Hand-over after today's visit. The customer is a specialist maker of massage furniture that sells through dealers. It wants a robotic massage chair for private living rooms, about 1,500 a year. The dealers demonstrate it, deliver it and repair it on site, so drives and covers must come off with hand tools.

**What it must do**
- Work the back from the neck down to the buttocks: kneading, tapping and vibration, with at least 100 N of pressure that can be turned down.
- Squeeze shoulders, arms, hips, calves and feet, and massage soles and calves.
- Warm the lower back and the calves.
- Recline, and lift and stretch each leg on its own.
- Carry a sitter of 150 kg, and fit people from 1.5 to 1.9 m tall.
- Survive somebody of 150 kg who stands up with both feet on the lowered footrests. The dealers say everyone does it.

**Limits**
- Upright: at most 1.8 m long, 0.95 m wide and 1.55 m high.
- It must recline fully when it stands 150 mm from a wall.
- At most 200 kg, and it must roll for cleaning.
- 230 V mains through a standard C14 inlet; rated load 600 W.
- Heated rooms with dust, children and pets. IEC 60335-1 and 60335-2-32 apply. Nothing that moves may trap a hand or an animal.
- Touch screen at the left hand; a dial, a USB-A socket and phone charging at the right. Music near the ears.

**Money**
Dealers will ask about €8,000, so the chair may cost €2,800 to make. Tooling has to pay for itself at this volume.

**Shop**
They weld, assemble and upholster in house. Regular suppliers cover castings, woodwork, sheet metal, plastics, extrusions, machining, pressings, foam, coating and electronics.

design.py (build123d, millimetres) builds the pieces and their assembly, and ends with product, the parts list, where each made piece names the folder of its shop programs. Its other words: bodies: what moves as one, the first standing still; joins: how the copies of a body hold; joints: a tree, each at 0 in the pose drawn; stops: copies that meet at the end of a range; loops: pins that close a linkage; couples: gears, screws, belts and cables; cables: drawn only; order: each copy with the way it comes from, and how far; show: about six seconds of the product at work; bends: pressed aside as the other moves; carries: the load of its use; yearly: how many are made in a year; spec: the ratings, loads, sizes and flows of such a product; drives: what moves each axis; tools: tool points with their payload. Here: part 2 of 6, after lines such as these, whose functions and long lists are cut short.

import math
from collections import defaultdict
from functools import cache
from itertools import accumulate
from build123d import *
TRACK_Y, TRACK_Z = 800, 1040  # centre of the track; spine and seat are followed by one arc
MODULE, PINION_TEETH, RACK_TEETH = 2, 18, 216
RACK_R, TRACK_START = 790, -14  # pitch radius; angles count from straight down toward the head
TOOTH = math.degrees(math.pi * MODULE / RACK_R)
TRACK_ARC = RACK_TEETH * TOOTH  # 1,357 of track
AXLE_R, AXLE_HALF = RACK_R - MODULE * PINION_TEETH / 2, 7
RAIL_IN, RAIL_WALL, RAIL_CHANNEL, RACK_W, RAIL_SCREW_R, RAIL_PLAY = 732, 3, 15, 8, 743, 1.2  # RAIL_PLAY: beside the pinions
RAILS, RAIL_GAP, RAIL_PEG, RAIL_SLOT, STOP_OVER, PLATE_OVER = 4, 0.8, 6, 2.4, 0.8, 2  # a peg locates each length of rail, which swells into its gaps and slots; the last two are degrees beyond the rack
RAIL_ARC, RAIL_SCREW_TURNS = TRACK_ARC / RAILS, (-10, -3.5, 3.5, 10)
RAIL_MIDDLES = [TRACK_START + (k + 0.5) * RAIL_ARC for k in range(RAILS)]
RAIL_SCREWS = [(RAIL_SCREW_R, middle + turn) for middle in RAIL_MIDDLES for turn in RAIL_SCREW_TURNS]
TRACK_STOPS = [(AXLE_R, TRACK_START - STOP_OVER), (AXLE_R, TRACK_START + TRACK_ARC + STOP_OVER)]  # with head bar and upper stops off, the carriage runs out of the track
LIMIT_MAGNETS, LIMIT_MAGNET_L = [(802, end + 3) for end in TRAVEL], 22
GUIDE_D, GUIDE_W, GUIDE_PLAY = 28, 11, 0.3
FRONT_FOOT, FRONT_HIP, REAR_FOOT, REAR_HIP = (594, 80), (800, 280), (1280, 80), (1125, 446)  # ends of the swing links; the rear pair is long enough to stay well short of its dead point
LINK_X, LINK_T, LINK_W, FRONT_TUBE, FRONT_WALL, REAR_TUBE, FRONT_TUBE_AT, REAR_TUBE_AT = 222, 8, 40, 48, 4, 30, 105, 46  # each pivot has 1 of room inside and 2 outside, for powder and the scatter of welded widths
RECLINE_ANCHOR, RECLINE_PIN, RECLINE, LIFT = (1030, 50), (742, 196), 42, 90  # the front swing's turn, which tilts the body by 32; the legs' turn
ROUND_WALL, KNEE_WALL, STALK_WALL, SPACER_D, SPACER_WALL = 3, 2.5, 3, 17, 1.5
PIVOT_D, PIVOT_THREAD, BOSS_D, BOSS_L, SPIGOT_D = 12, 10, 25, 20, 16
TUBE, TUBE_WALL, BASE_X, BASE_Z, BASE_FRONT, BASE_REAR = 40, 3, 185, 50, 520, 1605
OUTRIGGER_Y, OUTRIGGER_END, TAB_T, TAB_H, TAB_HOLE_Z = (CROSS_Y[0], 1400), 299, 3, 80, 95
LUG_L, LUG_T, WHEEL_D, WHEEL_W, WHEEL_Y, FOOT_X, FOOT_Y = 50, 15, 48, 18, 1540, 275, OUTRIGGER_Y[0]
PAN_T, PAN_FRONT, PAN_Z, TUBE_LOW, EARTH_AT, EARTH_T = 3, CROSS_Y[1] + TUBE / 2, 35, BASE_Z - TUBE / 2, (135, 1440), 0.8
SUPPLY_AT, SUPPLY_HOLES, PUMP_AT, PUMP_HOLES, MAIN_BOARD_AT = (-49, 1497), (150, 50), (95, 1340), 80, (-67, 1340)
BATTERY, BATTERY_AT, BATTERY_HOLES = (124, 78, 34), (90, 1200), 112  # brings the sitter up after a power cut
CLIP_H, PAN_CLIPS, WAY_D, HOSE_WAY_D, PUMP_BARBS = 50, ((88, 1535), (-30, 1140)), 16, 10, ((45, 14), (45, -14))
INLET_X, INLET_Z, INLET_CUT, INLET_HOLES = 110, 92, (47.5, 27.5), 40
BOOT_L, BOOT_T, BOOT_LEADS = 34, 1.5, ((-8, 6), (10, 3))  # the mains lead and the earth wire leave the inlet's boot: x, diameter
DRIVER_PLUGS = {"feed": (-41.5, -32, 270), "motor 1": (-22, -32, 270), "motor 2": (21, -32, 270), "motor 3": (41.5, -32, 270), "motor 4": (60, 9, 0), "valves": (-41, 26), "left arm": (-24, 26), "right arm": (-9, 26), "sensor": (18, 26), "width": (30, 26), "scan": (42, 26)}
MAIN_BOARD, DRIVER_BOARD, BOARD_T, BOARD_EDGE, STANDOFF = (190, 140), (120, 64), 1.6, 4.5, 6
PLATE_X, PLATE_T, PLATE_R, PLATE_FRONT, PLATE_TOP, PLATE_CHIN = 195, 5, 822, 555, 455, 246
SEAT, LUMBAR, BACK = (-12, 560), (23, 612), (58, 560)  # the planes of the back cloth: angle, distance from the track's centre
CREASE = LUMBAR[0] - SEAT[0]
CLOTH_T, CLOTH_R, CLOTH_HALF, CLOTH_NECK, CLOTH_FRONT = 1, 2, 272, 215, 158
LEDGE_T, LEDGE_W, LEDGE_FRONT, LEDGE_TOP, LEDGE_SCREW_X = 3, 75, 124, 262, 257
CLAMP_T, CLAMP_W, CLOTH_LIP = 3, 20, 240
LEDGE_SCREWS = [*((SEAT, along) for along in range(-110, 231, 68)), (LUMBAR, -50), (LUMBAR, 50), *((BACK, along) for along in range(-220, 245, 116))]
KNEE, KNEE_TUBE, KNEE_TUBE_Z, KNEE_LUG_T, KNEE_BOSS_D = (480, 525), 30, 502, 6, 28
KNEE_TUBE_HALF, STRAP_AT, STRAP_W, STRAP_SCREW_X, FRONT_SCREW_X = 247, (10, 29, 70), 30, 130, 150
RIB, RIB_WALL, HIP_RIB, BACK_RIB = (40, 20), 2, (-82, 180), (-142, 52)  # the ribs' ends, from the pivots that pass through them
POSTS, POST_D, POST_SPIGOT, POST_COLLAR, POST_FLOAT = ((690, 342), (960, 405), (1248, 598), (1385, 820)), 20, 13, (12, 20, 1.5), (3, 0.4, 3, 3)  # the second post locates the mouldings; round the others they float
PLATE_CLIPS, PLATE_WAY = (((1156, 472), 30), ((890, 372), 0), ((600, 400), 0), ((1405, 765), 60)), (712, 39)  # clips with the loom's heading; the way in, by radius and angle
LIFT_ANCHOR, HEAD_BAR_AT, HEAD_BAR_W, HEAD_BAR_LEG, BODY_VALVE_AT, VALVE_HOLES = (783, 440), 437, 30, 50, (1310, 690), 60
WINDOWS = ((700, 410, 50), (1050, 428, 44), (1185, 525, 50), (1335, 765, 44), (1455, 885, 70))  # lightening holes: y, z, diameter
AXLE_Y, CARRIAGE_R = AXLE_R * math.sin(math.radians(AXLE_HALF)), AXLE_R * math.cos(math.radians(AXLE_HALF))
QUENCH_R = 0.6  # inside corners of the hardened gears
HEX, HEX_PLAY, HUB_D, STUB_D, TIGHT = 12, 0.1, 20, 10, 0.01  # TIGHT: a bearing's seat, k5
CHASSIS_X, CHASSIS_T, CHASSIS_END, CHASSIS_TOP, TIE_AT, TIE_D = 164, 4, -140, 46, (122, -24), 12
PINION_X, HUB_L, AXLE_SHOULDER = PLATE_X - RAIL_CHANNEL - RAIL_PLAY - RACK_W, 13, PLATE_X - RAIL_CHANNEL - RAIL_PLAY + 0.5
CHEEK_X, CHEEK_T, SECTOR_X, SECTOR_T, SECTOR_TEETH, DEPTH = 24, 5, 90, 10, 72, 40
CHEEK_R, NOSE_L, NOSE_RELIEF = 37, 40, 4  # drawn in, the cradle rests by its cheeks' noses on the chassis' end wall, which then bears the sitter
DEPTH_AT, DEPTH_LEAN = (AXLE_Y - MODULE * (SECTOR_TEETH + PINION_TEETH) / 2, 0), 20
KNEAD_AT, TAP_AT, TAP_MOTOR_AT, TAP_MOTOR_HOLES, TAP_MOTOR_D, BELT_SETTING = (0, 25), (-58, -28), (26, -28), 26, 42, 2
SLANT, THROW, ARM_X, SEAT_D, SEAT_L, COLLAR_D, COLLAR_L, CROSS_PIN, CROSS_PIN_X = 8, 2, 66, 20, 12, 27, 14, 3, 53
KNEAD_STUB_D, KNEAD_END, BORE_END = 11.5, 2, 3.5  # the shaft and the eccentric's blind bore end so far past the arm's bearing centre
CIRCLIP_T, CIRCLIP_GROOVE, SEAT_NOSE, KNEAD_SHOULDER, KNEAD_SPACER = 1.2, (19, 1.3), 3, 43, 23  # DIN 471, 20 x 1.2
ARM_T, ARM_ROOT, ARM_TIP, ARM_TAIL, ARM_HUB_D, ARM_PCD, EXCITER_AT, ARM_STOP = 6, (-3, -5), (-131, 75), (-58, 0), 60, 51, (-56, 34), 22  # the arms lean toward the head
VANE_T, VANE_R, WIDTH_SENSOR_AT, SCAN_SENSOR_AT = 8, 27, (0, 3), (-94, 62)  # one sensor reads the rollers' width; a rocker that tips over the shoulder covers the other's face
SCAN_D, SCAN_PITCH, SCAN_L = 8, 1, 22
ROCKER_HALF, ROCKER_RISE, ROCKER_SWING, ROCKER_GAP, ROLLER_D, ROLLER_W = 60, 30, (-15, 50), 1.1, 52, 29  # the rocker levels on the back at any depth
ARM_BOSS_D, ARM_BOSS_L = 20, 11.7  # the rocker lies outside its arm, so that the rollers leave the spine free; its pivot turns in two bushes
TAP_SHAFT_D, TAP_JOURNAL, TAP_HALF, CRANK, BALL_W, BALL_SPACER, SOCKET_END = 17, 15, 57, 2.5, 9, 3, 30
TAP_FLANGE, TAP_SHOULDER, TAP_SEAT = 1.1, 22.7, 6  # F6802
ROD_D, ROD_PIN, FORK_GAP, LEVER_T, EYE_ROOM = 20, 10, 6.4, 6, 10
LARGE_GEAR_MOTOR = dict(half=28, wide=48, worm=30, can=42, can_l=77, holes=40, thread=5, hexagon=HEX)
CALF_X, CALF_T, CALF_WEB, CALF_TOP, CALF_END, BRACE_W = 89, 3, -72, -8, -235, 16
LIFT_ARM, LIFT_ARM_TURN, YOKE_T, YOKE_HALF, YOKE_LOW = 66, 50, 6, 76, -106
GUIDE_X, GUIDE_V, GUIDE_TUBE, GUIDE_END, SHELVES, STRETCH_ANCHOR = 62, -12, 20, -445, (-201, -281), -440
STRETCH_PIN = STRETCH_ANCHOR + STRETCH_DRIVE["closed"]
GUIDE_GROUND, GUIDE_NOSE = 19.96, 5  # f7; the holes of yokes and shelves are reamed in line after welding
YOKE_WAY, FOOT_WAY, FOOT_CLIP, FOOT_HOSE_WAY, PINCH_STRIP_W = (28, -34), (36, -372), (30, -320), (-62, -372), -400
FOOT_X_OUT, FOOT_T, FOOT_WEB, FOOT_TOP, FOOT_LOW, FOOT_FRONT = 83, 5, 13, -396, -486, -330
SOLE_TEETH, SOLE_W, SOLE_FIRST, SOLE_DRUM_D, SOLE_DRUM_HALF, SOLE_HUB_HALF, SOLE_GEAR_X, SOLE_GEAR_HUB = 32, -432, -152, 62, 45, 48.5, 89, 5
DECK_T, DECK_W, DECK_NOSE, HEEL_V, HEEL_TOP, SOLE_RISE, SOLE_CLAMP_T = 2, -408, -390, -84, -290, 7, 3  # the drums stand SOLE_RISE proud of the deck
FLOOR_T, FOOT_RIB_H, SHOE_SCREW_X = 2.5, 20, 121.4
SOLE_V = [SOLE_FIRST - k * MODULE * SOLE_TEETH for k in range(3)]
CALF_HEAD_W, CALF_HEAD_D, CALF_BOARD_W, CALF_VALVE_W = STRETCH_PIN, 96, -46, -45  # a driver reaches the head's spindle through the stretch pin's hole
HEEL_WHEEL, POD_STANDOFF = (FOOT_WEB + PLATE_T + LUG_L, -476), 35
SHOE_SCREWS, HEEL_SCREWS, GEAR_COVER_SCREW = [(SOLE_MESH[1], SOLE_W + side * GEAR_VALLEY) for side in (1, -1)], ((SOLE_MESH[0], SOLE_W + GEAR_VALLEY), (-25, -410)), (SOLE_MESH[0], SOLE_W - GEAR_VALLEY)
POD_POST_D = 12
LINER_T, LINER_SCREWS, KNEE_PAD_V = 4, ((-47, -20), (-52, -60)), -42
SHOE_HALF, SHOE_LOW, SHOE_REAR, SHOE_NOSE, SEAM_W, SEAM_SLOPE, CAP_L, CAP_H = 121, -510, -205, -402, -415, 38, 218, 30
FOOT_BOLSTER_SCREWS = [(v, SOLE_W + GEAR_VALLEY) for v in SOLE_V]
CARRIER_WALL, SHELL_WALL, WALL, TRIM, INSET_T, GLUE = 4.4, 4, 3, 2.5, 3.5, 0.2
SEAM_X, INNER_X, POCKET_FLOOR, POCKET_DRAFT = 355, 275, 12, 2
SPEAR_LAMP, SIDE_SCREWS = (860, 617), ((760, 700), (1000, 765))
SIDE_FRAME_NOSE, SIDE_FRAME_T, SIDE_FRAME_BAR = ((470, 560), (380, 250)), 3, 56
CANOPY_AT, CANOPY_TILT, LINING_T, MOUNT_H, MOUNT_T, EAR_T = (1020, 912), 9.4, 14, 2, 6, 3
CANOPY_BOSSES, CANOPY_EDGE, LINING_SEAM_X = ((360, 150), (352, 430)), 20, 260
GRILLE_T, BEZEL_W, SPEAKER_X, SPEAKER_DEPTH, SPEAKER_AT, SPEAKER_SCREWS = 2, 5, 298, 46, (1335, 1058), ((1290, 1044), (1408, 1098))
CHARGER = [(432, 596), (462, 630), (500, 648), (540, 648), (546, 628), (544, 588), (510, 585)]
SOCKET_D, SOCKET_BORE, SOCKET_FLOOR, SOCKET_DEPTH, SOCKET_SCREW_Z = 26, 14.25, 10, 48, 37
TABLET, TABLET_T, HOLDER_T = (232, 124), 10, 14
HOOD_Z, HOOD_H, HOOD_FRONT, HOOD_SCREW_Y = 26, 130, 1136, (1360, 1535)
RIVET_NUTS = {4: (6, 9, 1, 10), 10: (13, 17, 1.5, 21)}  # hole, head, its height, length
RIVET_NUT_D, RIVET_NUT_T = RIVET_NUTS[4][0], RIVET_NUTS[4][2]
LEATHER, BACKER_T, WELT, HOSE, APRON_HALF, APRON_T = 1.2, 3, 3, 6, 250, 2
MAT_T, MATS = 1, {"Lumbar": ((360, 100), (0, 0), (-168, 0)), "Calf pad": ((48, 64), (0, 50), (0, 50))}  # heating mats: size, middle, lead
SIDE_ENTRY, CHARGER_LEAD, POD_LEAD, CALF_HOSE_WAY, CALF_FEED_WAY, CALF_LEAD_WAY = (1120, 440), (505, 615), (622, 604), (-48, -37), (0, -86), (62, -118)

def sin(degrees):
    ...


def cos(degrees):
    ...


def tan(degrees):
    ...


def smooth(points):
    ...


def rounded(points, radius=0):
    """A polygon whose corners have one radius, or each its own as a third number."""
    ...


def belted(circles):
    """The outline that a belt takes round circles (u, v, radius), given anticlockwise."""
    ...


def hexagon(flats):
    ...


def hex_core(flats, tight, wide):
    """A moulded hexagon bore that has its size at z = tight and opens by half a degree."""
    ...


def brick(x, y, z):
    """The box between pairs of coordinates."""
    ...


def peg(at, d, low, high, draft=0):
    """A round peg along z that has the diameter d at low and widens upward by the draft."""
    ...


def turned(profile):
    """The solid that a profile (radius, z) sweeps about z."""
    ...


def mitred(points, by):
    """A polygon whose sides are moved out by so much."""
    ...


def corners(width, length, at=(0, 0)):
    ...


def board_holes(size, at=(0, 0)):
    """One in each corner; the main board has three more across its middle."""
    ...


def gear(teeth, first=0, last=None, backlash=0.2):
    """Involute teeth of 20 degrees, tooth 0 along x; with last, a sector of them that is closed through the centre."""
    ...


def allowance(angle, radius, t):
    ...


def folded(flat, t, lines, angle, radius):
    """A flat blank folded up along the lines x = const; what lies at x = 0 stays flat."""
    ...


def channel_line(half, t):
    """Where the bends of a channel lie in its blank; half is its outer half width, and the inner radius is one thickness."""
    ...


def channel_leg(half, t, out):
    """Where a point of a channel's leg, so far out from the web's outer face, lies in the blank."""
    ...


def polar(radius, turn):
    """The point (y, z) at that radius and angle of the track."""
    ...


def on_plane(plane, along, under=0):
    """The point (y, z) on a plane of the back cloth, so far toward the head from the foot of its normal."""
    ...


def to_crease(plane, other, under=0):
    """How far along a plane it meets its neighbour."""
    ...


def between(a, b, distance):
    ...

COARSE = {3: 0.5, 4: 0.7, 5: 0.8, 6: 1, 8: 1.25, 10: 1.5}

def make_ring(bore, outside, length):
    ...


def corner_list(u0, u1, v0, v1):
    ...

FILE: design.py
def make_wheel():
    with BuildPart() as wheel:
        add(make_ring(PIVOT_D + 0.2, WHEEL_D, WHEEL_W))
        fillet(wheel.edges().filter_by(GeomType.CIRCLE).group_by(SortBy.RADIUS)[-1], 5)
    return wheel.part


def make_power_supply():
    with BuildPart() as supply:
        add([brick((-112.5, 92.5), (-62, 62), (0, 41)), brick((92.5, 112.5), (-62, 62), (0, 8)), brick((95, 110), (-48, 48), (8, 20))])
        add([peg(at, 4, 0, 6.5) for at in corners(*SUPPLY_HOLES)], mode=Mode.SUBTRACT)
        add([brick((x, x + 4), (-40, 40), (40, 41)) for x in range(-90, 80, 12)], mode=Mode.SUBTRACT)
    return supply.part


def make_battery():
    """Its cells lie between the two screws."""
    width, length, high = BATTERY
    with BuildPart() as battery:
        add(brick((-width / 2, width / 2), (-length / 2, length / 2), (0, high)))
        add([peg((side * BATTERY_HOLES / 2, 0), 4, 0, 6.5) for side in (-1, 1)], mode=Mode.SUBTRACT)
    return battery.part


def make_air_pump():
    with BuildPart() as pump:
        with Locations(Pos(0, 0, 36) * Rot(0, 90, 0)):
            Cylinder(24, 124)
        add([brick((20, 62), (-29, 29), (7, 65)), *(peg(at, HOSE, 65, 76) for at in PUMP_BARBS), *(peg((side * PUMP_HOLES / 2, 0), 18, 0, 16) for side in (-1, 1))])
        add([peg((side * PUMP_HOLES / 2, 0), 4, 0, 7) for side in (-1, 1)], mode=Mode.SUBTRACT)
    return pump.part


VALVES, VALVE_TOP, GALLERY = (-30, -10, 10, 30), 35, [(x, 23, 5) for x in (-20, 20)]


def make_valve_group():
    """An outlet on top of each valve, and two barbs on the gallery that feeds them."""
    with BuildPart() as valves:
        add([brick((-40, 40), (-15, 15), (0, 10)), *(peg((x, 0), d, 10, top) for x in VALVES for d, top in ((17, 28), (4.5, VALVE_TOP)))])
        add([Solid.make_cylinder(HOSE / 2, 10, Plane(at, z_dir=(0, -1, 0))) for at in GALLERY])
        add([peg((side * VALVE_HOLES / 2, 0), 4, 0, 8) for side in (-1, 1)], mode=Mode.SUBTRACT)
    return valves.part


def make_earth_lug():
    with BuildPart() as lug:
        extrude(belted([(0, 0, 4.2), (0, 12, 2.5)]), EARTH_T)
        add([Solid.make_cylinder(2, 7, Plane((0, 7, 2.4), z_dir=(0, 1, 0)))])
        add(peg((0, 0), 4.3, 0, EARTH_T), mode=Mode.SUBTRACT)
    return lug.part


def make_mains_inlet():
    """IEC 60320 C14 with fuse drawer and two-pole rocker."""
    with BuildPart() as inlet:
        extrude(rounded([(-26, -15.5), (-8, -15.5), (0, -26), (8, -15.5), (26, -15.5), (26, 15.5), (8, 15.5), (0, 26), (-8, 15.5), (-26, 15.5)], 2), 3)
        add([brick((-23.5, 23.5), (-13.5, 13.5), (-22, 0)), brick((-22, -11), (-9, 9), (3, 7))])
        add([brick((3, 20), (-12, 12), (-13, 3)), *(peg((0, side * INLET_HOLES / 2), 3.4, 0, 3) for side in (-1, 1))], mode=Mode.SUBTRACT)
        add([brick((x, x + 2), (y - 2, y + 2), (-13, -1)) for x, y in ((8, -7), (8, 7), (13, 0))])
    return inlet.part


def make_inlet_boot():
    """Stretched over the inlet's body, it shuts in the live tabs. Its mouth lies on z = 0."""
    with BuildPart() as boot:
        with BuildSketch():
            RectangleRounded(47 + 2 * BOOT_T, 27 + 2 * BOOT_T, BOOT_T)
        extrude(amount=-BOOT_L)
        add([brick((-23.5, 23.5), (-13.5, 13.5), (BOOT_T - BOOT_L, 0)), *(peg((-x, 0), d, -BOOT_L, 0) for x, d in BOOT_LEADS)], mode=Mode.SUBTRACT)
    return boot.part


def make_speaker():
    with BuildPart() as speaker:
        add(turned([(0, -17), (12, -17), (12, -10), (25, -2), (28.5, -2), (28.5, 0), (25, 0), (8, -6), (0, -4)]))
    return speaker.part


def make_tablet():
    with BuildPart() as tablet:
        extrude(rounded(corner_list(-TABLET[0] / 2, TABLET[0] / 2, -TABLET[1] / 2, TABLET[1] / 2), 7), -TABLET_T)
        fillet(tablet.edges().group_by(Axis.Z)[-1], 2)
        add([peg((0, 0), 6, -8, 0), brick((-77, 77), (-43, 43), (-TABLET_T, 1 - TABLET_T)), *(brick((x, x + 2), (22, 30), (-1, 0)) for x in range(30, 52, 4))], mode=Mode.SUBTRACT)
    return tablet.part


def make_screen():
    with BuildPart() as screen:
        add(brick((-77, 77), (-43, 43), (-TABLET_T, 1 - TABLET_T)))  # 7 inches
    return screen.part


def make_light_strip(length):
    with BuildPart() as strip:
        extrude(rounded(corner_list(-length / 2, length / 2, -5, 5), 4), 3)
    return strip.part


def make_charging_pad():
    with BuildPart() as charger:
        extrude(smooth(CHARGER), 6)
    return charger.part


# ---------------------------------------------------------------- base and swing links
def plate(outline, t, holes=()):
    """A flat piece with round holes (u, v, diameter)."""
    with BuildPart() as flat:
        with BuildSketch():
            add(outline)
            for u, v, d in holes:
                with Locations((u, v)):
                    Circle(d / 2, mode=Mode.SUBTRACT)
        extrude(amount=t)
    return flat.part


def square_tube(size, wall, length):
    with BuildPart() as tube:
        with BuildSketch():
            RectangleRounded(size, size, wall + 2)
            RectangleRounded(size - 2 * wall, size - 2 * wall, 2, mode=Mode.SUBTRACT)
        extrude(amount=length)
    return tube.part


def make_base_rail():
    with BuildPart() as rail:
        add(square_tube(TUBE, TUBE_WALL, BASE_REAR - BASE_FRONT))
        with Locations(*(Pos(0, TUBE / 2, y - BASE_FRONT) * Rot(-90, 0, 0) for y in HOOD_SCREW_Y)):
            Hole(RIVET_NUT_D / 2, 2 * TUBE_WALL)
    return rail.part


def make_base_cross_tube():
    return square_tube(TUBE, TUBE_WALL, 2 * BASE_X - TUBE)


def make_outrigger():
    with BuildPart() as arm:
        add(square_tube(TUBE, TUBE_WALL, OUTRIGGER_END - BASE_X - TUBE / 2))
        with Locations(Pos(0, -TUBE / 2, FOOT_X - BASE_X - TUBE / 2) * Rot(90, 0, 0)):
            Hole(RIVET_NUTS[10][0] / 2, 2 * TUBE_WALL)
    return arm.part


def make_outrigger_tab():
    return plate(rounded(corner_list(-TUBE / 2, TUBE / 2, 0, TAB_H), 3), TAB_T, [(0, TAB_HOLE_Z - TUBE_LOW, 4.6)])


def make_pivot_lug():
    half = LINK_W / 2
    return plate(rounded([(-half, -LUG_L, 1), (half, -LUG_L, 1), (half, half, 18), (-half, half, 18)]), LUG_T, [(0, 0, PIVOT_THREAD)])


def make_anchor_lug():
    half = TUBE / 2 - TUBE_WALL - 2
    return plate(rounded([(-half, -half, 13), (TUBE / 2, -half, 0), (TUBE / 2, half, 0), (-half, half, 13)]), LINK_T, [(0, 0, PIVOT_D + 0.2)])


def pan_holes():
    return [*((*at, 4.5) for at in corners(*SUPPLY_HOLES, SUPPLY_AT)), *((at[0] + side * holes / 2, at[1], 4.5) for at, holes in ((PUMP_AT, PUMP_HOLES), (BATTERY_AT, BATTERY_HOLES)) for side in (-1, 1)), *((*at, 3) for at in board_holes(MAIN_BOARD, MAIN_BOARD_AT)), *((*at, 4.5) for at in (EARTH_AT, *PAN_CLIPS))]


def make_base_pan():
    half = BASE_X - TUBE / 2
    return plate(rounded(corner_list(-half, half, PAN_FRONT, BASE_REAR - TUBE), 2), PAN_T, pan_holes())


def make_inlet_plate():
    with BuildPart() as inlet_plate:
        add(plate(rounded(corner_list(-36, 36, PAN_Z - INLET_Z, 26), 4), TAB_T, [(0, side * INLET_HOLES / 2, 3) for side in (-1, 1)]))
        extrude(rounded(corner_list(-INLET_CUT[0] / 2, INLET_CUT[0] / 2, -INLET_CUT[1] / 2, INLET_CUT[1] / 2)), TAB_T, mode=Mode.SUBTRACT)
    return inlet_plate.part


def swing_link(length, *waist):
    return plate(belted([(0, 0, LINK_W / 2), *waist, (length, 0, LINK_W / 2), *waist]), LINK_T, [(0, 0, PIVOT_D + 2), (length, 0, PIVOT_D + 2)])


def make_front_link():
    return swing_link(math.dist(FRONT_FOOT, FRONT_HIP), (FRONT_TUBE_AT, 0, FRONT_TUBE / 2 + 6))


def make_rear_link():
    return swing_link(math.dist(REAR_FOOT, REAR_HIP))


def make_front_swing_tube():
    return make_ring(FRONT_TUBE - 2 * FRONT_WALL, FRONT_TUBE, 2 * LINK_X)


def make_rear_swing_tube():
    return make_ring(REAR_TUBE - 2 * ROUND_WALL, REAR_TUBE, 2 * LINK_X)


def make_recline_lever():
    reach = math.dist(between(FRONT_FOOT, FRONT_HIP, FRONT_TUBE_AT), RECLINE_PIN)
    return plate(belted([(0, 0, FRONT_TUBE / 2 + 10), (reach, 0, 14)]), LEVER_T, [(0, 0, FRONT_TUBE + 0.4), (reach, 0, ROD_PIN + 0.2)])


# ---------------------------------------------------------------- body frame
def head_bar_screws():
    return [on_plane(BACK, HEAD_BAR_AT, CLOTH_T + out) for out in (20, 40)]


def make_side_plate():
    under = CLOTH_T + LEDGE_T
    nose = on_plane(SEAT, (PLATE_FRONT - on_plane(SEAT, 0, under)[0]) / cos(SEAT[0]), under)
    creases = [on_plane(LUMBAR, to_crease(LUMBAR, other, under), under) for other in (SEAT, BACK)]
    first, last = -math.degrees(math.acos((TRACK_Z - PLATE_CHIN) / PLATE_R)), TRACK_START + TRACK_ARC + PLATE_OVER
    with BuildPart() as side_plate:
        with BuildSketch():
            with BuildLine():
                ThreePointArc(*(polar(PLATE_R, turn) for turn in (first, (first + last) / 2, last)))
                Polyline(polar(PLATE_R, first), (PLATE_FRONT, PLATE_CHIN), nose)
                FilletPolyline(nose, *creases, on_plane(BACK, PLATE_TOP, under), radius=CLOTH_R + under)
                Polyline(on_plane(BACK, PLATE_TOP, under), on_plane(BACK, PLATE_TOP, 56), polar(PLATE_R, last))
            make_face()
            holes = [*WINDOWS, *((*at, SPIGOT_D + 0.2) for at in (FRONT_HIP, REAR_HIP, LIFT_ANCHOR)), *((*at, POST_D + 0.2) for at in POSTS), *((*polar(RAIL_SCREW_R, turn), RAIL_PEG + 0.2) for turn in RAIL_MIDDLES)]
            holes += [(*polar(*PLATE_WAY), WAY_D), *((*at, 4.6) for at, _ in PLATE_CLIPS), *((*polar(*at), 4) for at in LIMIT_MAGNETS), *((*polar(*at), 6) for at in TRACK_STOPS)]
            for y, z, d in [*holes, *((*at, 5.5) for at in head_bar_screws()), *((BODY_VALVE_AT[0] + side * VALVE_HOLES / 2, BODY_VALVE_AT[1], 4.5) for side in (-1, 1))]:
                with Locations((y, z)):
                    Circle(d / 2, mode=Mode.SUBTRACT)
            for radius, turn in RAIL_SCREWS:
                with Locations(polar(radius, turn)):
                    SlotCenterToCenter(RAIL_SLOT, 5, rotation=turn, mode=Mode.SUBTRACT)
        extrude(amount=PLATE_T, dir=(0, 0, 1))
    return side_plate.part


def make_knee_tube():
    return square_tube(KNEE_TUBE, KNEE_WALL, 2 * KNEE_TUBE_HALF)


def make_belly_tube():
    with BuildPart() as tube:
        add(square_tube(KNEE_TUBE, KNEE_WALL, 2 * (PLATE_X + PLATE_T)))
        with Locations(*(Pos(-KNEE_TUBE / 2, 0, PLATE_X + PLATE_T + side * FRONT_SCREW_X) * Rot(0, -90, 0) for side in (-1, 1))):
            Hole(2, 2 * KNEE_WALL)
    return tube.part


def rib(first, last, *bosses):
    """A flat tube on the side plate, which holds the pivot bosses at their outer ends."""
    with BuildPart() as tube:
        with BuildSketch(Plane.XY.offset(first)):
            RectangleRounded(*RIB, 2 * RIB_WALL)
            RectangleRounded(*(size - 2 * RIB_WALL for size in RIB), RIB_WALL, mode=Mode.SUBTRACT)
        extrude(amount=last - first)
        for along in bosses:
            with Locations(Pos(0, 0, along) * Rot(90, 0, 0)):
                Cylinder(BOSS_D / 2, RIB[1], mode=Mode.SUBTRACT)
    return tube.part


def make_hip_rib():
    return rib(*HIP_RIB, 0, math.dist(FRONT_HIP, LIFT_ANCHOR))


def make_back_rib():
    return rib(*BACK_RIB, 0)


def make_seat_strut():
    """With the hip ribs it makes a U that holds the side plates apart against the pull of the cloth."""
    return rib(-PLATE_X - PLATE_T, PLATE_X + PLATE_T)


def make_front_cover():
    """Keeps hands out of the track while the legs are raised."""
    half, low = PLATE_X + PLATE_T, PLATE_CHIN - KNEE_TUBE
    return plate(rounded(corner_list(-half, half, low, KNEE_TUBE_Z - KNEE_TUBE / 2 - 1), 4), WALL, [(side * FRONT_SCREW_X, low + KNEE_TUBE / 2, 4.5) for side in (-1, 1)])


def make_back_strap():
    half = PLATE_X + PLATE_T
    return plate(rounded(corner_list(-half, half, -STRAP_W / 2, STRAP_W / 2), 2), PLATE_T, [(side * STRAP_SCREW_X, 0, 5) for side in (-1, 1)])


def make_knee_lug():
    root, low = PLATE_FRONT - KNEE_TUBE - KNEE[0], KNEE_TUBE_Z - KNEE[1] - KNEE_TUBE / 2 + 2
    return plate(rounded([(root, low), (root, low + KNEE_TUBE - 4), (8, 15, 12), (-15, 15, 14), (-15, -12, 12)]), KNEE_LUG_T, [(0, 0, PIVOT_D + 2)])


def make_knee_boss():
    """Thickens an ear of the calf frame round its pin."""
    return make_ring(PIVOT_D, KNEE_BOSS_D, KNEE_LUG_T)


def pivot_boss_profile():
    return [(PIVOT_THREAD / 2, -PLATE_T), (SPIGOT_D / 2 - 0.5, -PLATE_T), (SPIGOT_D / 2, 0.5 - PLATE_T), (SPIGOT_D / 2, 0), (BOSS_D / 2, 0), (BOSS_D / 2, BOSS_L), (PIVOT_THREAD / 2, BOSS_L)]


def make_pivot_boss():
    with BuildPart() as boss:
        add(turned(pivot_boss_profile()))
    return boss.part


POST_L, POST_THREAD, POST_STEP = SEAM_X - PLATE_X, 8, WALL + 0.2  # spigot and collar are longer than the mouldings are thick, so that the screws clamp only steel


def blind_thread(d, depth):
    """The room of a tapped hole that goes down from z = 0; the drill runs on past the thread."""
    core, floor = round(d - COARSE[d] + 0.001, 1) / 2, depth + 3 * COARSE[d]
    return turned([(0, 0), (d / 2, 0), (d / 2, -depth), (core, -depth), (core, -floor), (0, -floor - 0.6 * core)])


def post_profile():
    return [(0, POST_L), (POST_SPIGOT / 2 - 0.5, POST_L), (POST_SPIGOT / 2, POST_L - 0.5), (POST_SPIGOT / 2, POST_L - POST_STEP), (POST_D / 2, POST_L - POST_STEP), (POST_D / 2, 0), (0, 0)]


def make_side_post():
    with BuildPart() as post:
        add(turned(post_profile()))
        add(blind_thread(POST_THREAD, 16).moved(Pos(0, 0, POST_L)), mode=Mode.SUBTRACT)
    return post.part


def make_stalk_socket():
    """The stalk stands on z = 0, and swivels until the set screw is tightened."""
    r = SOCKET_BORE / 2
    with BuildPart() as socket:
        add(turned([(0, -SOCKET_FLOOR), (SOCKET_D / 2, -SOCKET_FLOOR), (SOCKET_D / 2, SOCKET_DEPTH), (r, SOCKET_DEPTH), (r, 0), (0, -0.6 * r)]))
        add(Solid.make_cylinder(3, SOCKET_D, Plane((0, 0, SOCKET_SCREW_Z), z_dir=(0, -1, 0))), mode=Mode.SUBTRACT)
    return socket.part


def make_side_frame():
    """A truss between carrier and shell that takes the armrest's load to the posts."""
    upper, lower = [SIDE_FRAME_NOSE[0], *SIDE_SCREWS, POSTS[3]], [SIDE_FRAME_NOSE[1], *POSTS[:3]]
    zigzag = [at for pair in zip(lower, upper) for at in pair]
    with BuildPart() as truss:
        add(plate(rounded(mitred(lower + upper[::-1], SIDE_FRAME_BAR / 2), 25), SIDE_FRAME_T, [*((*at, 9) for at in POSTS), *((*at, 4.6) for at in SIDE_SCREWS)]))
        with BuildSketch():
            add([rounded(mitred(zigzag[k:k + 3], -SIDE_FRAME_BAR / 2), 10) for k in range(len(zigzag) - 2)])
        extrude(amount=SIDE_FRAME_T, mode=Mode.SUBTRACT)
    return truss.part


def unrolled(plane, along, t, radius, under):
    """Where a point on the seat, lumbar or back plane lies in the blank of a strip whose underside is so far under the cloth."""
    if plane == LUMBAR:
        return along
    cut = (radius + t) * tan(CREASE / 2)
    side = math.copysign(1, plane[0] - LUMBAR[0])
    return to_crease(LUMBAR, plane, under) + side * (allowance(CREASE, radius, t) - 2 * cut) + along - to_crease(plane, LUMBAR, under)


def crease_lines(t, radius, under):
    return [side * (to_crease(LUMBAR, BACK, under) - (radius + t) * tan(CREASE / 2) + allowance(CREASE, radius, t) / 2) for side in (-1, 1)]


LEDGE_FOLD, CLOTH_FOLD, CLAMP_FOLD = (LEDGE_T, CLOTH_R + CLOTH_T, CLOTH_T + LEDGE_T), (CLOTH_T, CLOTH_R, CLOTH_T), (CLAMP_T, CLAMP_T, 0)


def ledge_blank():
    """Both rows of holes are cut, so that one piece serves left and right."""
    outline = rounded(corner_list(unrolled(SEAT, -LEDGE_FRONT, *LEDGE_FOLD), unrolled(BACK, LEDGE_TOP, *LEDGE_FOLD), -LEDGE_W / 2, LEDGE_W / 2), 4)
    return pierced(outline, [(unrolled(*at, *LEDGE_FOLD), side * (LEDGE_SCREW_X - PLATE_X - LEDGE_W / 2), 4) for at in LEDGE_SCREWS for side in (-1, 1)])


def pierced(outline, holes):
    return outline.make_holes([Wire.make_circle(d / 2, Plane((u, v, 0))) for u, v, d in holes])


def make_seat_ledge():
    with BuildPart() as ledge:
        add(folded(ledge_blank(), LEDGE_T, crease_lines(*LEDGE_FOLD), CREASE, LEDGE_FOLD[1]))
    return ledge.part


def clamp_blank():
    outline = rounded(corner_list(unrolled(SEAT, -LEDGE_FRONT, *CLAMP_FOLD), unrolled(BACK, LEDGE_TOP, *CLAMP_FOLD), -CLAMP_W / 2, CLAMP_W / 2), 6)
    return pierced(outline, [(unrolled(*at, *CLAMP_FOLD), 0, 5) for at in LEDGE_SCREWS])


def make_cloth_clamp():
    """Squeezes the cloth's edge onto the ledge, so that the sitter doesn't hang on its holes."""
    with BuildPart() as clamp:
        add(folded(clamp_blank(), CLAMP_T, crease_lines(*CLAMP_FOLD), CREASE, CLAMP_FOLD[1]))
    return clamp.part


def cloth_blank():
    lip, front, shoulder, top = (unrolled(*at, *CLOTH_FOLD) for at in ((SEAT, -CLOTH_FRONT), (SEAT, -LEDGE_FRONT), (BACK, LEDGE_TOP), (BACK, PLATE_TOP)))
    half = [(lip, CLOTH_LIP), (front, CLOTH_LIP), (front, CLOTH_HALF), (shoulder, CLOTH_HALF), (shoulder, CLOTH_NECK), (top, CLOTH_NECK)]
    holes = [(unrolled(*at, *CLOTH_FOLD), side * LEDGE_SCREW_X, 4.4) for at in LEDGE_SCREWS for side in (-1, 1)]
    return pierced(rounded(half + [(u, -v) for u, v in half[::-1]], 6), [*holes, *((0, side * MATS["Lumbar"][2][0], 6) for side in (-1, 1))])


def make_back_cloth():
    """An elastic seat mesh that gives a fifth across: it sags 60 under the sitter, and the rollers lift it by 100."""
    with BuildPart() as cloth:
        add(folded(cloth_blank(), CLOTH_T, crease_lines(*CLOTH_FOLD), CREASE, CLOTH_R))
    return cloth.part


def head_bar_blank():
    end = channel_leg(PLATE_X, PLATE_T, HEAD_BAR_LEG)
    return rounded(corner_list(-end, end, -HEAD_BAR_W / 2, HEAD_BAR_W / 2), 4)


def make_head_bar():
    with BuildPart() as bar:
        add(folded(head_bar_blank(), PLATE_T, [side * channel_line(PLATE_X, PLATE_T) for side in (-1, 1)], 90, PLATE_T))
        with Locations(*(Pos(0, 0, out) * Rot(0, 90, 0) for out in (20, 40))):
            Cylinder(2.5, 2 * PLATE_X, mode=Mode.SUBTRACT)
    return bar.part


def make_canopy_mount():
    front, rear = CANOPY_BOSSES
    outline = [(PLATE_X + PLATE_T, 455, 0), (SPEAKER_X - 6, 455, 15), (SPEAKER_X - 6, 215, 15), (front[0] - 14, front[1] - 12, 8), (front[0] + 5, front[1] - 12, 4), (rear[0] + 5, rear[1] + 8, 8), (320, 530, 15), (PLATE_X + PLATE_T, 530, 0)]
    return plate(rounded(outline), MOUNT_T, [(*at, 4.6) for at in CANOPY_BOSSES])


def under_canopy(y, height):
    """The z at y of the plane so far above the canopy's rim."""
    return CANOPY_AT[1] + (y - CANOPY_AT[0]) * tan(CANOPY_TILT) + height / cos(CANOPY_TILT)


def make_speaker_ear():
    foot = [(y, under_canopy(y, MOUNT_H + MOUNT_T), 0) for y in (1290, 1370)]
    return plate(rounded([*foot, (1378, 1036, 20), (1440, 1116, 8), (1340, 1106, 20), (1256, 1050, 15)]), EAR_T, [*((*at, 4.6) for at in SPEAKER_SCREWS), (*SPEAKER_AT, WAY_D)])

def make_track_rail():
    """One length of the channel for the guide wheels, with the rack on one side and the energy chain's shelf on the other. The track's centre is the origin, the rail lies about +x and the web on z = 0."""
    land, lip, lean = AXLE_R + GUIDE_D / 2 + GUIDE_PLAY, AXLE_R - GUIDE_D / 2 - GUIDE_PLAY, 0.15
    root, tip, back, top = RACK_R + 1.25 * MODULE, RACK_R - MODULE, RACK_R + 1.25 * MODULE + RAIL_WALL, RAIL_CHANNEL + RACK_W
    section = [(RAIL_IN, 0), (land + RAIL_WALL, 0), (land + RAIL_WALL + lean, RAIL_CHANNEL - RAIL_WALL), (back + lean, RAIL_CHANNEL - RAIL_WALL), (back, top), (root, top), (root, RAIL_CHANNEL), (land + lean, RAIL_CHANNEL), (land, RAIL_WALL), (lip, RAIL_WALL), (lip - lean, RAIL_CHANNEL), (lip - RAIL_WALL, RAIL_CHANNEL), (lip - RAIL_WALL - lean, RAIL_WALL)]
    shelf = [(RAIL_IN + RAIL_WALL + 2 * lean, RAIL_WALL), (RAIL_IN + RAIL_WALL, top), (RAIL_IN + 2 * lean, top)]
    half, arc = lambda r: math.pi * MODULE / 4 - 0.12 + (r - RACK_R) * tan(20), RAIL_ARC - math.degrees(RAIL_GAP / RACK_R)
    with BuildPart() as rail:
        with BuildSketch(Plane.XZ.rotated((0, 0, -arc / 2))):
            add(rounded(section + shelf))
        revolve(axis=Axis.Z, revolution_arc=arc)
        with BuildSketch(Plane.XY.offset(RAIL_CHANNEL)):
            with PolarLocations(0, RACK_TEETH // RAILS, (TOOTH - RAIL_ARC) / 2, RAIL_ARC):
                add(rounded([(tip, -half(tip)), (root + 0.5, -half(root + 0.5)), (root + 0.5, half(root + 0.5)), (tip, half(tip))]))
        extrude(amount=RACK_W)
        add(peg((RAIL_SCREW_R, 0), RAIL_PEG - 0.1, -3, 0, 1))
        with Locations(*(Rot(Z=turn) * Pos(RAIL_SCREW_R, 0) for turn in RAIL_SCREW_TURNS)):
            add(peg((0, 0), 8.6, RAIL_WALL, RAIL_CHANNEL - 2, -0.6))
            add(peg((0, 0), 3.3, 0, RAIL_CHANNEL, 0.55), mode=Mode.SUBTRACT)
    return rail.part


def bare_board(size, pegs=()):
    return plate(rounded(corner_list(-size[0] / 2, size[0] / 2, -size[1] / 2, size[1] / 2)), BOARD_T, [*((*at, 3.2) for at in board_holes(size)), *((*at, 3) for at in pegs)])


def make_main_board():
    return bare_board(MAIN_BOARD)


def make_driver_board():
    """Each lying plug (Molex Micro-Fit 3.0) has two pegs."""
    lying = [(*place, 2.36 if name == "feed" else 3.85) for name, place in DRIVER_PLUGS.items() if len(place) > 2]
    return bare_board(DRIVER_BOARD, [(x - 5.15 * cos(way) + side * half * sin(way), y - 5.15 * sin(way) + side * half * cos(way)) for x, y, way, half in lying for side in (-1, 1)])


# ---------------------------------------------------------------- massage carriage
CARRIAGE_BOARD_Z, SENSOR_AT, CHAIN_EAR = 14, (-40, -34), (40, 98)


def motor_holes(at, turn, motor=LARGE_GEAR_MOTOR):
    return [(at[0] + u * cos(turn) - v * sin(turn), at[1] + u * sin(turn) + v * cos(turn)) for u, v in corners(motor["holes"], motor["holes"])]


def chassis_blank():
    """A channel: the end wall carries the board, the legs carry the axles. The leg at +x has the travel motor and an ear for the energy chain, the other the depth motor."""
    leg = lambda y: channel_leg(CHASSIS_X, CHASSIS_T, y - CHASSIS_END)
    half = [(leg(-110), -32, 20), (leg(-50), -44, 40), (leg(60), -44, 40), (leg(136), -36, 12), (leg(122), 20, 20), (leg(20), CHASSIS_TOP, 30)]
    holes = [(side * leg(y), z, d) for side in (-1, 1) for y, z, d in ((*TIE_AT, 6.6), (55, 15, 22))]
    holes += [(leg(y), z, 5.5) for y, z in motor_holes((-AXLE_Y, 0), 0)] + [(-leg(y), z, 5.5) for y, z in motor_holes(DEPTH_AT, -DEPTH_LEAN)]
    (y, z), other = CHAIN_EAR, [(-u, v, r) for u, v, r in half[::-1]]
    ear = [(leg(y + 30), 34, 10), (leg(y + 18), z + 14, 10), (leg(y - 14), z + 14, 10), (leg(y - 22), CHASSIS_TOP, 10)]
    return pierced(rounded(half[:-1] + ear + other), [*holes, (-leg(DEPTH_AT[0]), DEPTH_AT[1], 18), (leg(y), z, WAY_D)])


def make_carriage_chassis():
    with BuildPart() as chassis:
        add(folded(chassis_blank(), CHASSIS_T, [side * channel_line(CHASSIS_X, CHASSIS_T) for side in (-1, 1)], 90, CHASSIS_T))
        with Locations(*(Pos(0, 0, y - CHASSIS_END) * Rot(0, 90, 0) for y in (-AXLE_Y, AXLE_Y))):
            Cylinder((HUB_D + 3) / 2, 2 * CHASSIS_X, mode=Mode.SUBTRACT)
        add([peg(at, 3, 0, CHASSIS_T) for at in board_holes(DRIVER_BOARD, (0, CARRIAGE_BOARD_Z))], mode=Mode.SUBTRACT)
        with Locations(Pos(CHASSIS_X, SENSOR_AT[1], SENSOR_AT[0] - CHASSIS_END) * Rot(0, 90, 0)):
            Hole(2, CHASSIS_T)
    return chassis.part


def make_tie_rod():
    half = CHASSIS_X - CHASSIS_T
    with BuildPart() as rod:
        Cylinder(TIE_D / 2, 2 * half)
        add([blind_thread(6, 14).moved(Rot(X=turn) * Pos(0, 0, half)) for turn in (0, 180)], mode=Mode.SUBTRACT)
    return rod.part


def hex_shaft(flats, shoulder, stub, half):
    """Hexagon bar with a round stub at each end, and a lead-in on its corners; a stub that is nearly as thick as the bar runs straight into the lead-in."""
    step = [(flats / 2 - 0.2, shoulder)] if flats - stub > 1 else []
    end = [(0, half), (stub / 2 - 0.5, half), (stub / 2, half - 0.5), (stub / 2, shoulder), *step, (flats / 2 + 1.3, shoulder - 1.5)]
    with BuildPart() as shaft:
        add(turned(end + [(r, -z) for r, z in end[::-1]]))
        extrude(hexagon(flats), half, both=True, mode=Mode.INTERSECT)
    return shaft.part


AXLE = (HEX, AXLE_SHOULDER, STUB_D - 0.05, AXLE_SHOULDER + GUIDE_W)
KNEAD_SHAFT = (HEX, KNEAD_SHOULDER, KNEAD_STUB_D - 0.03, ARM_X + KNEAD_END)


def make_carriage_axle():
    return hex_shaft(*AXLE)


def axle_hub():
    """The journal that turns in the chassis bush, and the hexagon inside it."""
    return peg((0, 0), HUB_D - 0.35, -HUB_L, 0, 0.55), hex_core(HEX + 0.02, RACK_W, -HUB_L)


def make_travel_pinion():
    with BuildPart() as pinion:
        extrude(gear(PINION_TEETH), RACK_W)
        add(peg((0, 0), HUB_D - 0.1, -HUB_L, 0))
        extrude(hexagon(HEX + HEX_PLAY), HUB_L, both=True, mode=Mode.SUBTRACT)
    return pinion.part


def make_axle_sleeve():
    journal, bore = axle_hub()
    with BuildPart() as sleeve:
        add([journal, peg((0, 0), 28, 0, 3), peg((0, 0), HUB_D - 1, 3, RACK_W, -1)])
        add(bore, mode=Mode.SUBTRACT)
    return sleeve.part


def make_guide_wheel():
    r, half = GUIDE_D / 2, GUIDE_W / 2
    quarter = [(STUB_D / 2 + 0.12, half), (7.6, half), (7.8, 1.5), (r - 3, 1.5), (r - 2.8, half), (r - 0.8, half), (r - 0.1, half - 0.8)]
    with BuildPart() as wheel:
        add(turned([(STUB_D / 2 + 0.06, 0), *quarter, (r, 0), *((a, -b) for a, b in quarter[::-1])]))
    return wheel.part


def cheek(*lobe):
    """Its nose reaches over the board."""
    tip, heel, under, top = CHASSIS_END - 4, CHASSIS_END + CHASSIS_T + 2, CHASSIS_TOP + NOSE_RELIEF, KNEAD_AT[1] + CHEEK_R
    with BuildSketch() as outline:
        add(belted([(AXLE_Y, 0, 17), (*KNEAD_AT, CHEEK_R), (*TAP_AT, 20), *lobe]))
        add(rounded([(KNEAD_AT[0], top), (tip, top, 6), (tip, CHASSIS_TOP, 2), (heel, CHASSIS_TOP), (heel + NOSE_RELIEF, under, 4), (CHASSIS_END + NOSE_L, under, 20), TAP_AT]))
    with BuildPart() as side:
        add(plate(outline.sketch, CHEEK_T, [(*KNEAD_AT, 20), (*TAP_AT, 24), *((*at, 5.5) for at in motor_holes(KNEAD_AT, 0))]))
        extrude(hexagon(HEX + HEX_PLAY).moved(Pos(AXLE_Y, 0)), CHEEK_T, mode=Mode.SUBTRACT)
    return side.part


def make_cradle_cheek():
    with BuildPart() as side:
        add(cheek())
        add([peg(TAP_MOTOR_AT, TAP_MOTOR_D + 2 * BELT_SETTING, 0, CHEEK_T), peg(WIDTH_SENSOR_AT, 4, 0, CHEEK_T)], mode=Mode.SUBTRACT)
    return side.part


def make_motor_cheek():
    """The tapping motor slides in its slots to tension the belt."""
    with BuildPart() as side:
        add(cheek((*TAP_MOTOR_AT, 22)))
        with BuildSketch():
            for up, width in ((0, 13.4), (TAP_MOTOR_HOLES / 2, 5), (-TAP_MOTOR_HOLES / 2, 5)):
                with Locations((TAP_MOTOR_AT[0], TAP_MOTOR_AT[1] + up)):
                    SlotCenterToCenter(BELT_SETTING, width)
        extrude(amount=CHEEK_T, mode=Mode.SUBTRACT)
    return side.part


SLEEVE_X, CHEEK_OUT, STACK_PLAY = PINION_X - HUB_L, CHEEK_X + CHEEK_T, 0.2  # spacers, sector and cradle fill the axle from sleeve to sleeve
DEPTH_END = CHASSIS_X - CHASSIS_T - 2.5  # half a millimetre beyond the motor's hollow output


def spacer(length, d=SPACER_D):
    return make_ring(d - 2 * SPACER_WALL, d, length)


def make_short_spacer():
    return spacer(SLEEVE_X - SECTOR_X - SECTOR_T - STACK_PLAY)


def make_sector_hub():
    return spacer(SECTOR_X - CHEEK_OUT - STACK_PLAY)


def make_long_spacer():
    return spacer(SLEEVE_X - CHEEK_OUT - STACK_PLAY)


def make_kneading_spacer():
    return spacer(KNEAD_SPACER)


def make_vane_spacer():
    return spacer(KNEAD_SPACER - VANE_T - STACK_PLAY)


def make_width_vane():
    """Its two edges pass the sensor where the rollers stand narrowest and widest."""
    with BuildPart() as vane:
        with BuildSketch():
            Circle(VANE_R)
            Rectangle(2 * VANE_R, 2 * VANE_R, align=(Align.MIN, Align.CENTER), mode=Mode.INTERSECT)
            Circle(HEX + 1)
            add(hexagon(HEX + HEX_PLAY), mode=Mode.SUBTRACT)
        extrude(amount=VANE_T)
    return vane.part


def make_pinion_spacer():
    return spacer(DEPTH_END - LARGE_GEAR_MOTOR["wide"] + 5 - SECTOR_X - SECTOR_T)


def root_corners(sketch, teeth):
    return [corner for corner in sketch.vertices() if abs(math.hypot(corner.X, corner.Y) - MODULE * (teeth / 2 - 1.25)) < 1e-3]


def relieved_hexagon():
    """A hardened gear's bore: its corners are round, and clear those of the bar."""
    with BuildSketch() as bore:
        add(hexagon(HEX + HEX_PLAY))
        with PolarLocations((HEX + 2 * HEX_PLAY) / 3 ** 0.5 - QUENCH_R, 6):
            Circle(QUENCH_R)
    return bore.sketch


def make_depth_sector():
    with BuildPart() as sector:
        with BuildSketch() as outline:
            add(gear(SECTOR_TEETH, -2, 8).moved(Rot(0, 0, 180 / SECTOR_TEETH)))
            add(belted([(0, 0, 16), (58 * cos(-3), 58 * sin(-3), 6), (58 * cos(38), 58 * sin(38), 6)]))
            fillet(root_corners(outline, SECTOR_TEETH), QUENCH_R)
            add(relieved_hexagon(), mode=Mode.SUBTRACT)
        extrude(amount=SECTOR_T)
    return sector.part


def make_depth_pinion():
    with BuildPart() as pinion:
        with BuildSketch() as outline:
            add(gear(PINION_TEETH))
            fillet(root_corners(outline, PINION_TEETH), QUENCH_R)
            add(relieved_hexagon(), mode=Mode.SUBTRACT)
        extrude(amount=SECTOR_T)
    return pinion.part


def spindle(flats, length, thread):
    """Hexagon bar that a screw at each end keeps in its motor."""
    with BuildPart() as bar:
        extrude(hexagon(flats), length)
        add([blind_thread(thread, 11).moved(end) for end in (Pos(0, 0, length), Rot(X=180))], mode=Mode.SUBTRACT)
    return bar.part


def make_depth_spindle():
    return spindle(HEX, DEPTH_END - SECTOR_X, 5)


def make_kneading_shaft():
    with BuildPart() as shaft:
        add(hex_shaft(*KNEAD_SHAFT))
        with Locations(*(Pos(0, 0, side * CROSS_PIN_X) * Rot(0, 90, 0) for side in (-1, 1))):
            Cylinder(CROSS_PIN / 2, HEX, mode=Mode.SUBTRACT)
    return shaft.part


def eccentric_profile():
    seat, half, (groove, width) = (SEAT_D + TIGHT) / 2, SEAT_L / 2, CIRCLIP_GROOVE
    nose = [(0, half + SEAT_NOSE), (seat - 0.5, half + SEAT_NOSE), (seat, half + SEAT_NOSE - 0.5), (seat, half + width), (groove / 2, half + width), (groove / 2, half)]
    return [*nose, (seat, half), (seat, -half), (COLLAR_D / 2, -half), (COLLAR_D / 2, -half - COLLAR_L), (0, -half - COLLAR_L)]


BORE_IN_ECCENTRIC = Pos(THROW, 0, 0) * Rot(0, SLANT, 0)  # the shaft's axis, seen from the bearing seat


def make_eccentric():
    with BuildPart() as eccentric:
        add(turned(eccentric_profile()))
        with Locations(BORE_IN_ECCENTRIC):
            add(turned([(0, -30), (KNEAD_STUB_D / 2, -30), (KNEAD_STUB_D / 2, BORE_END), (0, BORE_END + 0.3 * KNEAD_STUB_D)]), mode=Mode.SUBTRACT)
        with Locations(BORE_IN_ECCENTRIC * Pos(0, 0, CROSS_PIN_X - ARM_X) * Rot(90, 0, 0)):
            Cylinder(CROSS_PIN / 2, 40, mode=Mode.SUBTRACT)
    return eccentric.part


def arm_screws():
    return [(ARM_PCD / 2 * cos(turn), ARM_PCD / 2 * sin(turn)) for turn in (90, 210, 330)]


def arm_hub_profile():
    return [(21, 0), (ARM_HUB_D / 2, 0), (ARM_HUB_D / 2, -SEAT_L - 2), (18.5, -SEAT_L - 2), (18.5, -SEAT_L), (21, -SEAT_L)]  # seat of a 6004


def make_arm_hub():
    with BuildPart() as hub:
        add(turned(arm_hub_profile()))
        add([peg(at, 4, -SEAT_L - 2, 0) for at in arm_screws()], mode=Mode.SUBTRACT)
    return hub.part


STOP_AT = (ARM_TIP[0] + ARM_STOP * sin(sum(ROCKER_SWING) / 2), ARM_TIP[1] - ARM_STOP * cos(sum(ROCKER_SWING) / 2))


def make_massage_arm():
    with BuildPart() as arm:
        with BuildSketch():
            Circle(ARM_HUB_D / 2 + 2)
            add(belted([(*ARM_ROOT, 25), (*ARM_TIP, 13), (*STOP_AT, 10)]))
            add(belted([(0, 0, 20), (*ARM_TAIL, 10)]))
            for u, v, d in [(0, 0, 37), (*ARM_TIP, PIVOT_D + 2), (*ARM_TAIL, 6), (*EXCITER_AT, 5), (*SCAN_SENSOR_AT, SCAN_D), (*STOP_AT, 6), *((*at, 4.5) for at in arm_screws())]:
                with Locations((u, v)):
                    Circle(d / 2, mode=Mode.SUBTRACT)
        extrude(amount=ARM_T)
    return arm.part


def make_arm_boss():
    return make_ring(PIVOT_D + 2, ARM_BOSS_D, ARM_BOSS_L)


HEATER_AT = (0, 26)


def make_rocker():
    """A boomerang; the arm's stop pin runs in its curved slot."""
    half = (ROCKER_SWING[1] - ROCKER_SWING[0]) / 2 - 0.4
    with BuildPart() as rocker:
        with BuildSketch():
            add(rounded([(0, -ARM_STOP - 24, 20), (ROCKER_HALF + 14, ROCKER_RISE - 2, 8), (ROCKER_HALF + 3, ROCKER_RISE + 14, 8), (0, ROCKER_RISE + 4, 40), (-ROCKER_HALF - 3, ROCKER_RISE + 14, 8), (-ROCKER_HALF - 14, ROCKER_RISE - 2, 8)]))
            SlotArc(Edge.make_three_point_arc(*((ARM_STOP * sin(turn), -ARM_STOP * cos(turn)) for turn in (-half, 0, half))), 8.3, mode=Mode.SUBTRACT)
            for u, v, d in [(0, 0, PIVOT_THREAD), (*HEATER_AT, 4), *((side * ROCKER_HALF, ROCKER_RISE, 6) for side in (-1, 1))]:
                with Locations((u, v)):
                    Circle(d / 2, mode=Mode.SUBTRACT)
        extrude(amount=ARM_T)
    return rocker.part


def make_massage_roller():
    """A crowned tyre on a web and hub; the hub takes two bushes, and the axle's head sinks into it."""
    r, half = ROLLER_D / 2, ROLLER_W / 2
    with BuildPart() as roller:
        with BuildSketch(Plane.XZ):
            with BuildLine():
                ThreePointArc((r - 7.5, half), (r - 1.7, half / 2), (r, 0.5))
                Line((r, 0.5), (r, -0.5))
                ThreePointArc((r, -0.5), (r - 1.7, -half / 2), (r - 7.5, -half))
                Polyline((r - 7.5, -half), (r - 9.5, -half), (r - 7.5 - 2.3, -2.5), (9.3, -2.5), (9, 1 - half), (5, 1 - half), (5, half - 6), (9, half - 6), (9.3, 2.5), (r - 9.8, 2.5), (r - 9.5, half), (r - 7.5, half))
            make_face()
        revolve(axis=Axis.Z)
    return roller.part


def tap_journal():
    """From the shaft's end to its shoulder, as (diameter, depth): the pulley slides on, the bearing is tight."""
    slip, seat, shoulder = TAP_JOURNAL - 0.02, TAP_JOURNAL + TIGHT, TAP_HALF - TAP_SHOULDER
    return [(slip - 1, 0), (slip, 0.5), (slip, shoulder - TAP_SEAT - 0.5), (seat, shoulder - TAP_SEAT), (seat, shoulder)]


def make_tapping_shaft():
    end = [(0, TAP_HALF), *((d / 2, TAP_HALF - deep) for d, deep in tap_journal()), (TAP_SHAFT_D / 2, TAP_SHOULDER)]
    with BuildPart() as shaft:
        add(turned(end + [(r, -z) for r, z in end[::-1]]))
        add([blind_thread(6, 11).moved(Rot(Y=turn) * Pos(CRANK, 0, TAP_HALF)) for turn in (0, 180)], mode=Mode.SUBTRACT)
    return shaft.part


# ---------------------------------------------------------------- leg frames and their mechanisms
LIFT_PIN = (LIFT_ARM * sin(LIFT_ARM_TURN), -LIFT_ARM * cos(LIFT_ARM_TURN))
CALF_WAYS = [CALF_FEED_WAY, CALF_LEAD_WAY, (-CALF_LEAD_WAY[0], CALF_LEAD_WAY[1])]
HOUSING_SCREWS = [(side * x, w) for side in (-1, 1) for x, w in ((74, -88), (40, -215))]


def calf_frame_blank():
    leg = lambda v: channel_leg(CALF_X, CALF_T, v - CALF_WEB)
    half = [(leg(-40), CALF_END, 8), (leg(12), -112, 20), (leg(20), 17, 16), (leg(-14), 17, 16), (leg(-44), CALF_TOP, 10)]
    holes = [(side * leg(v), w, d) for side in (-1, 1) for v, w, d in ((0, 0, PIVOT_D), (*CALF_HOSE_WAY, HOSE_WAY_D), *((*at, 5) for at in LINER_SCREWS))]
    holes += [(0, CALF_HEAD_W, 20), *((*at, 4.5) for at in corners(30, 30, (0, CALF_HEAD_W))), *((side * VALVE_HOLES / 2, CALF_VALVE_W, 4.5) for side in (-1, 1)), *((*at, 4.6) for at in HOUSING_SCREWS)]
    return pierced(rounded(half + [(-u, v, r) for u, v, r in half[::-1]]), [*holes, *((*at, WAY_D) for at in CALF_WAYS)])


def make_calf_frame():
    with BuildPart() as frame:
        add(folded(calf_frame_blank(), CALF_T, [side * channel_line(CALF_X, CALF_T) for side in (-1, 1)], 90, CALF_T))
        add([peg(at, 3, 0, CALF_T) for at in board_holes(DRIVER_BOARD, (0, CALF_BOARD_W))], mode=Mode.SUBTRACT)
    return frame.part


def yoke_front(rear):
    """The half of a plate that fills the calf frame's channel, out to rear."""
    inner, web = CALF_X - CALF_T, CALF_WEB + CALF_T
    return [(inner - CALF_T, web, 0), (inner, web + CALF_T, 0), (inner, rear, 2)]


def make_calf_yoke():
    half = [*yoke_front(GUIDE_V - 24), (YOKE_HALF, GUIDE_V - 20, 3), (YOKE_HALF, GUIDE_V + 20, 3)]
    return plate(rounded(half + [(-u, v, r) for u, v, r in half[::-1]]), YOKE_T, [*((side * GUIDE_X, GUIDE_V, GUIDE_TUBE) for side in (-1, 1)), *((side * YOKE_WAY[0], YOKE_WAY[1], HOSE_WAY_D) for side in (-1, 1))])


def make_calf_brace():
    """With the yokes it keeps the channel from spreading under the air cells' push."""
    half = yoke_front(CALF_WEB + CALF_T + BRACE_W)
    return plate(rounded(half + [(-u, v, r) for u, v, r in half[::-1]]), YOKE_T)


GUIDE_L = CALF_TOP + GUIDE_NOSE - GUIDE_END
GUIDE_GROOVES = (GUIDE_L - GUIDE_NOSE, GUIDE_L - GUIDE_NOSE - YOKE_T - CIRCLIP_GROOVE[1])  # a circlip on each side of the upper yoke


def make_guide_tube():
    r, bore, (groove, width) = GUIDE_GROUND / 2, GUIDE_TUBE / 2 - ROUND_WALL, CIRCLIP_GROOVE
    with BuildPart() as tube:
        add(turned([(bore, 0), (r - 1, 0), (r, 1), (r, GUIDE_L - 1), (r - 1, GUIDE_L), (bore, GUIDE_L)]))
        with Locations(*((0, 0, z) for z in GUIDE_GROOVES)):
            add(make_ring(groove, GUIDE_TUBE + 1, width), mode=Mode.SUBTRACT)
    return tube.part


def make_stretch_tab():
    return plate(rounded([(-13, STRETCH_PIN - 13, 12), (13, STRETCH_PIN - 13, 12), (22, YOKE_LOW, 0), (-22, YOKE_LOW, 0)]), LEVER_T, [(0, STRETCH_PIN, ROD_PIN + 0.2)])


def make_lift_lever():
    return plate(belted([(-8, -40, 14), (-8, -76, 14), (*LIFT_PIN, 12)]), LEVER_T, [(*LIFT_PIN, ROD_PIN + 0.2)])


def make_foot_web():
    outline = [(-FOOT_X_OUT + FOOT_T, FOOT_LOW), (FOOT_X_OUT - FOOT_T, FOOT_LOW), (FOOT_X_OUT - FOOT_T, SHELVES[0] + YOKE_T + 4), (-FOOT_X_OUT + FOOT_T, SHELVES[0] + YOKE_T + 4)]
    return plate(rounded(outline, 2), PLATE_T, [(0, STRETCH_ANCHOR, SPIGOT_D + 0.2), (*FOOT_WAY, WAY_D), (*FOOT_CLIP, 5)])


def make_foot_shelf():
    half, front = FOOT_X_OUT - FOOT_T, GUIDE_V - 18
    outline = [(-half, FOOT_WEB, 2), (-half, front, 8), (-40, front, 4), (-40, GUIDE_V + 16, 10), (40, GUIDE_V + 16, 10), (40, front, 4), (half, front, 8), (half, FOOT_WEB, 2)]
    return plate(rounded(outline), YOKE_T, [(side * GUIDE_X, GUIDE_V, GUIDE_TUBE + 3) for side in (-1, 1)])


def make_foot_cheek():
    rear = FOOT_WEB + PLATE_T
    outline = [(FOOT_FRONT, FOOT_LOW, 4), (rear, FOOT_LOW, 2), (rear, SHELVES[1] - 20, 2), (-8, SHELVES[1] - 20, 6), (HEEL_V - 2, HEEL_TOP - 40, 4), (HEEL_V - 2, FOOT_TOP, 4), (FOOT_FRONT, FOOT_TOP, 4)]
    holes = [*((v, SOLE_W, 24) for v in SOLE_V), *((*at, 4.5) for at in corners(30, 30, (SOLE_FIRST, SOLE_W))), *((*at, POD_POST_D + 0.2) for at in (*SHOE_SCREWS, *HEEL_SCREWS)), *((*at, 4) for at in (*FOOT_BOLSTER_SCREWS, GEAR_COVER_SCREW))]
    return plate(rounded(outline), FOOT_T, [*holes, (*FOOT_HOSE_WAY, HOSE_WAY_D)])


def make_pod_post():
    length = FOOT_T + POD_STANDOFF
    with BuildPart() as post:
        add(peg((0, 0), POD_POST_D, 0, length))
        add(blind_thread(5, 12).moved(Pos(0, 0, length)), mode=Mode.SUBTRACT)
    return post.part


def make_foot_floor():
    half = [(0, SHOE_NOSE + 40, 60), (66, SHOE_NOSE + 58, 50), (106, FOOT_FRONT + 40, 40), (106, SHOE_REAR, 10), (FOOT_X_OUT, SHOE_REAR + 20, 10), (FOOT_X_OUT, FOOT_WEB + PLATE_T, 2)]
    return plate(rounded(half + [(-u, v, r) for u, v, r in half[:0:-1]]), FLOOR_T)


def make_foot_rib():
    """Leads the sole wheel's load across the floor to the cheeks."""
    return plate(rounded([(-FOOT_X_OUT, 0, 0), (-FOOT_X_OUT, -6, 2), (-30, -FOOT_RIB_H, 20), (30, -FOOT_RIB_H, 20), (FOOT_X_OUT, -6, 2), (FOOT_X_OUT, 0, 0)]), FOOT_T)
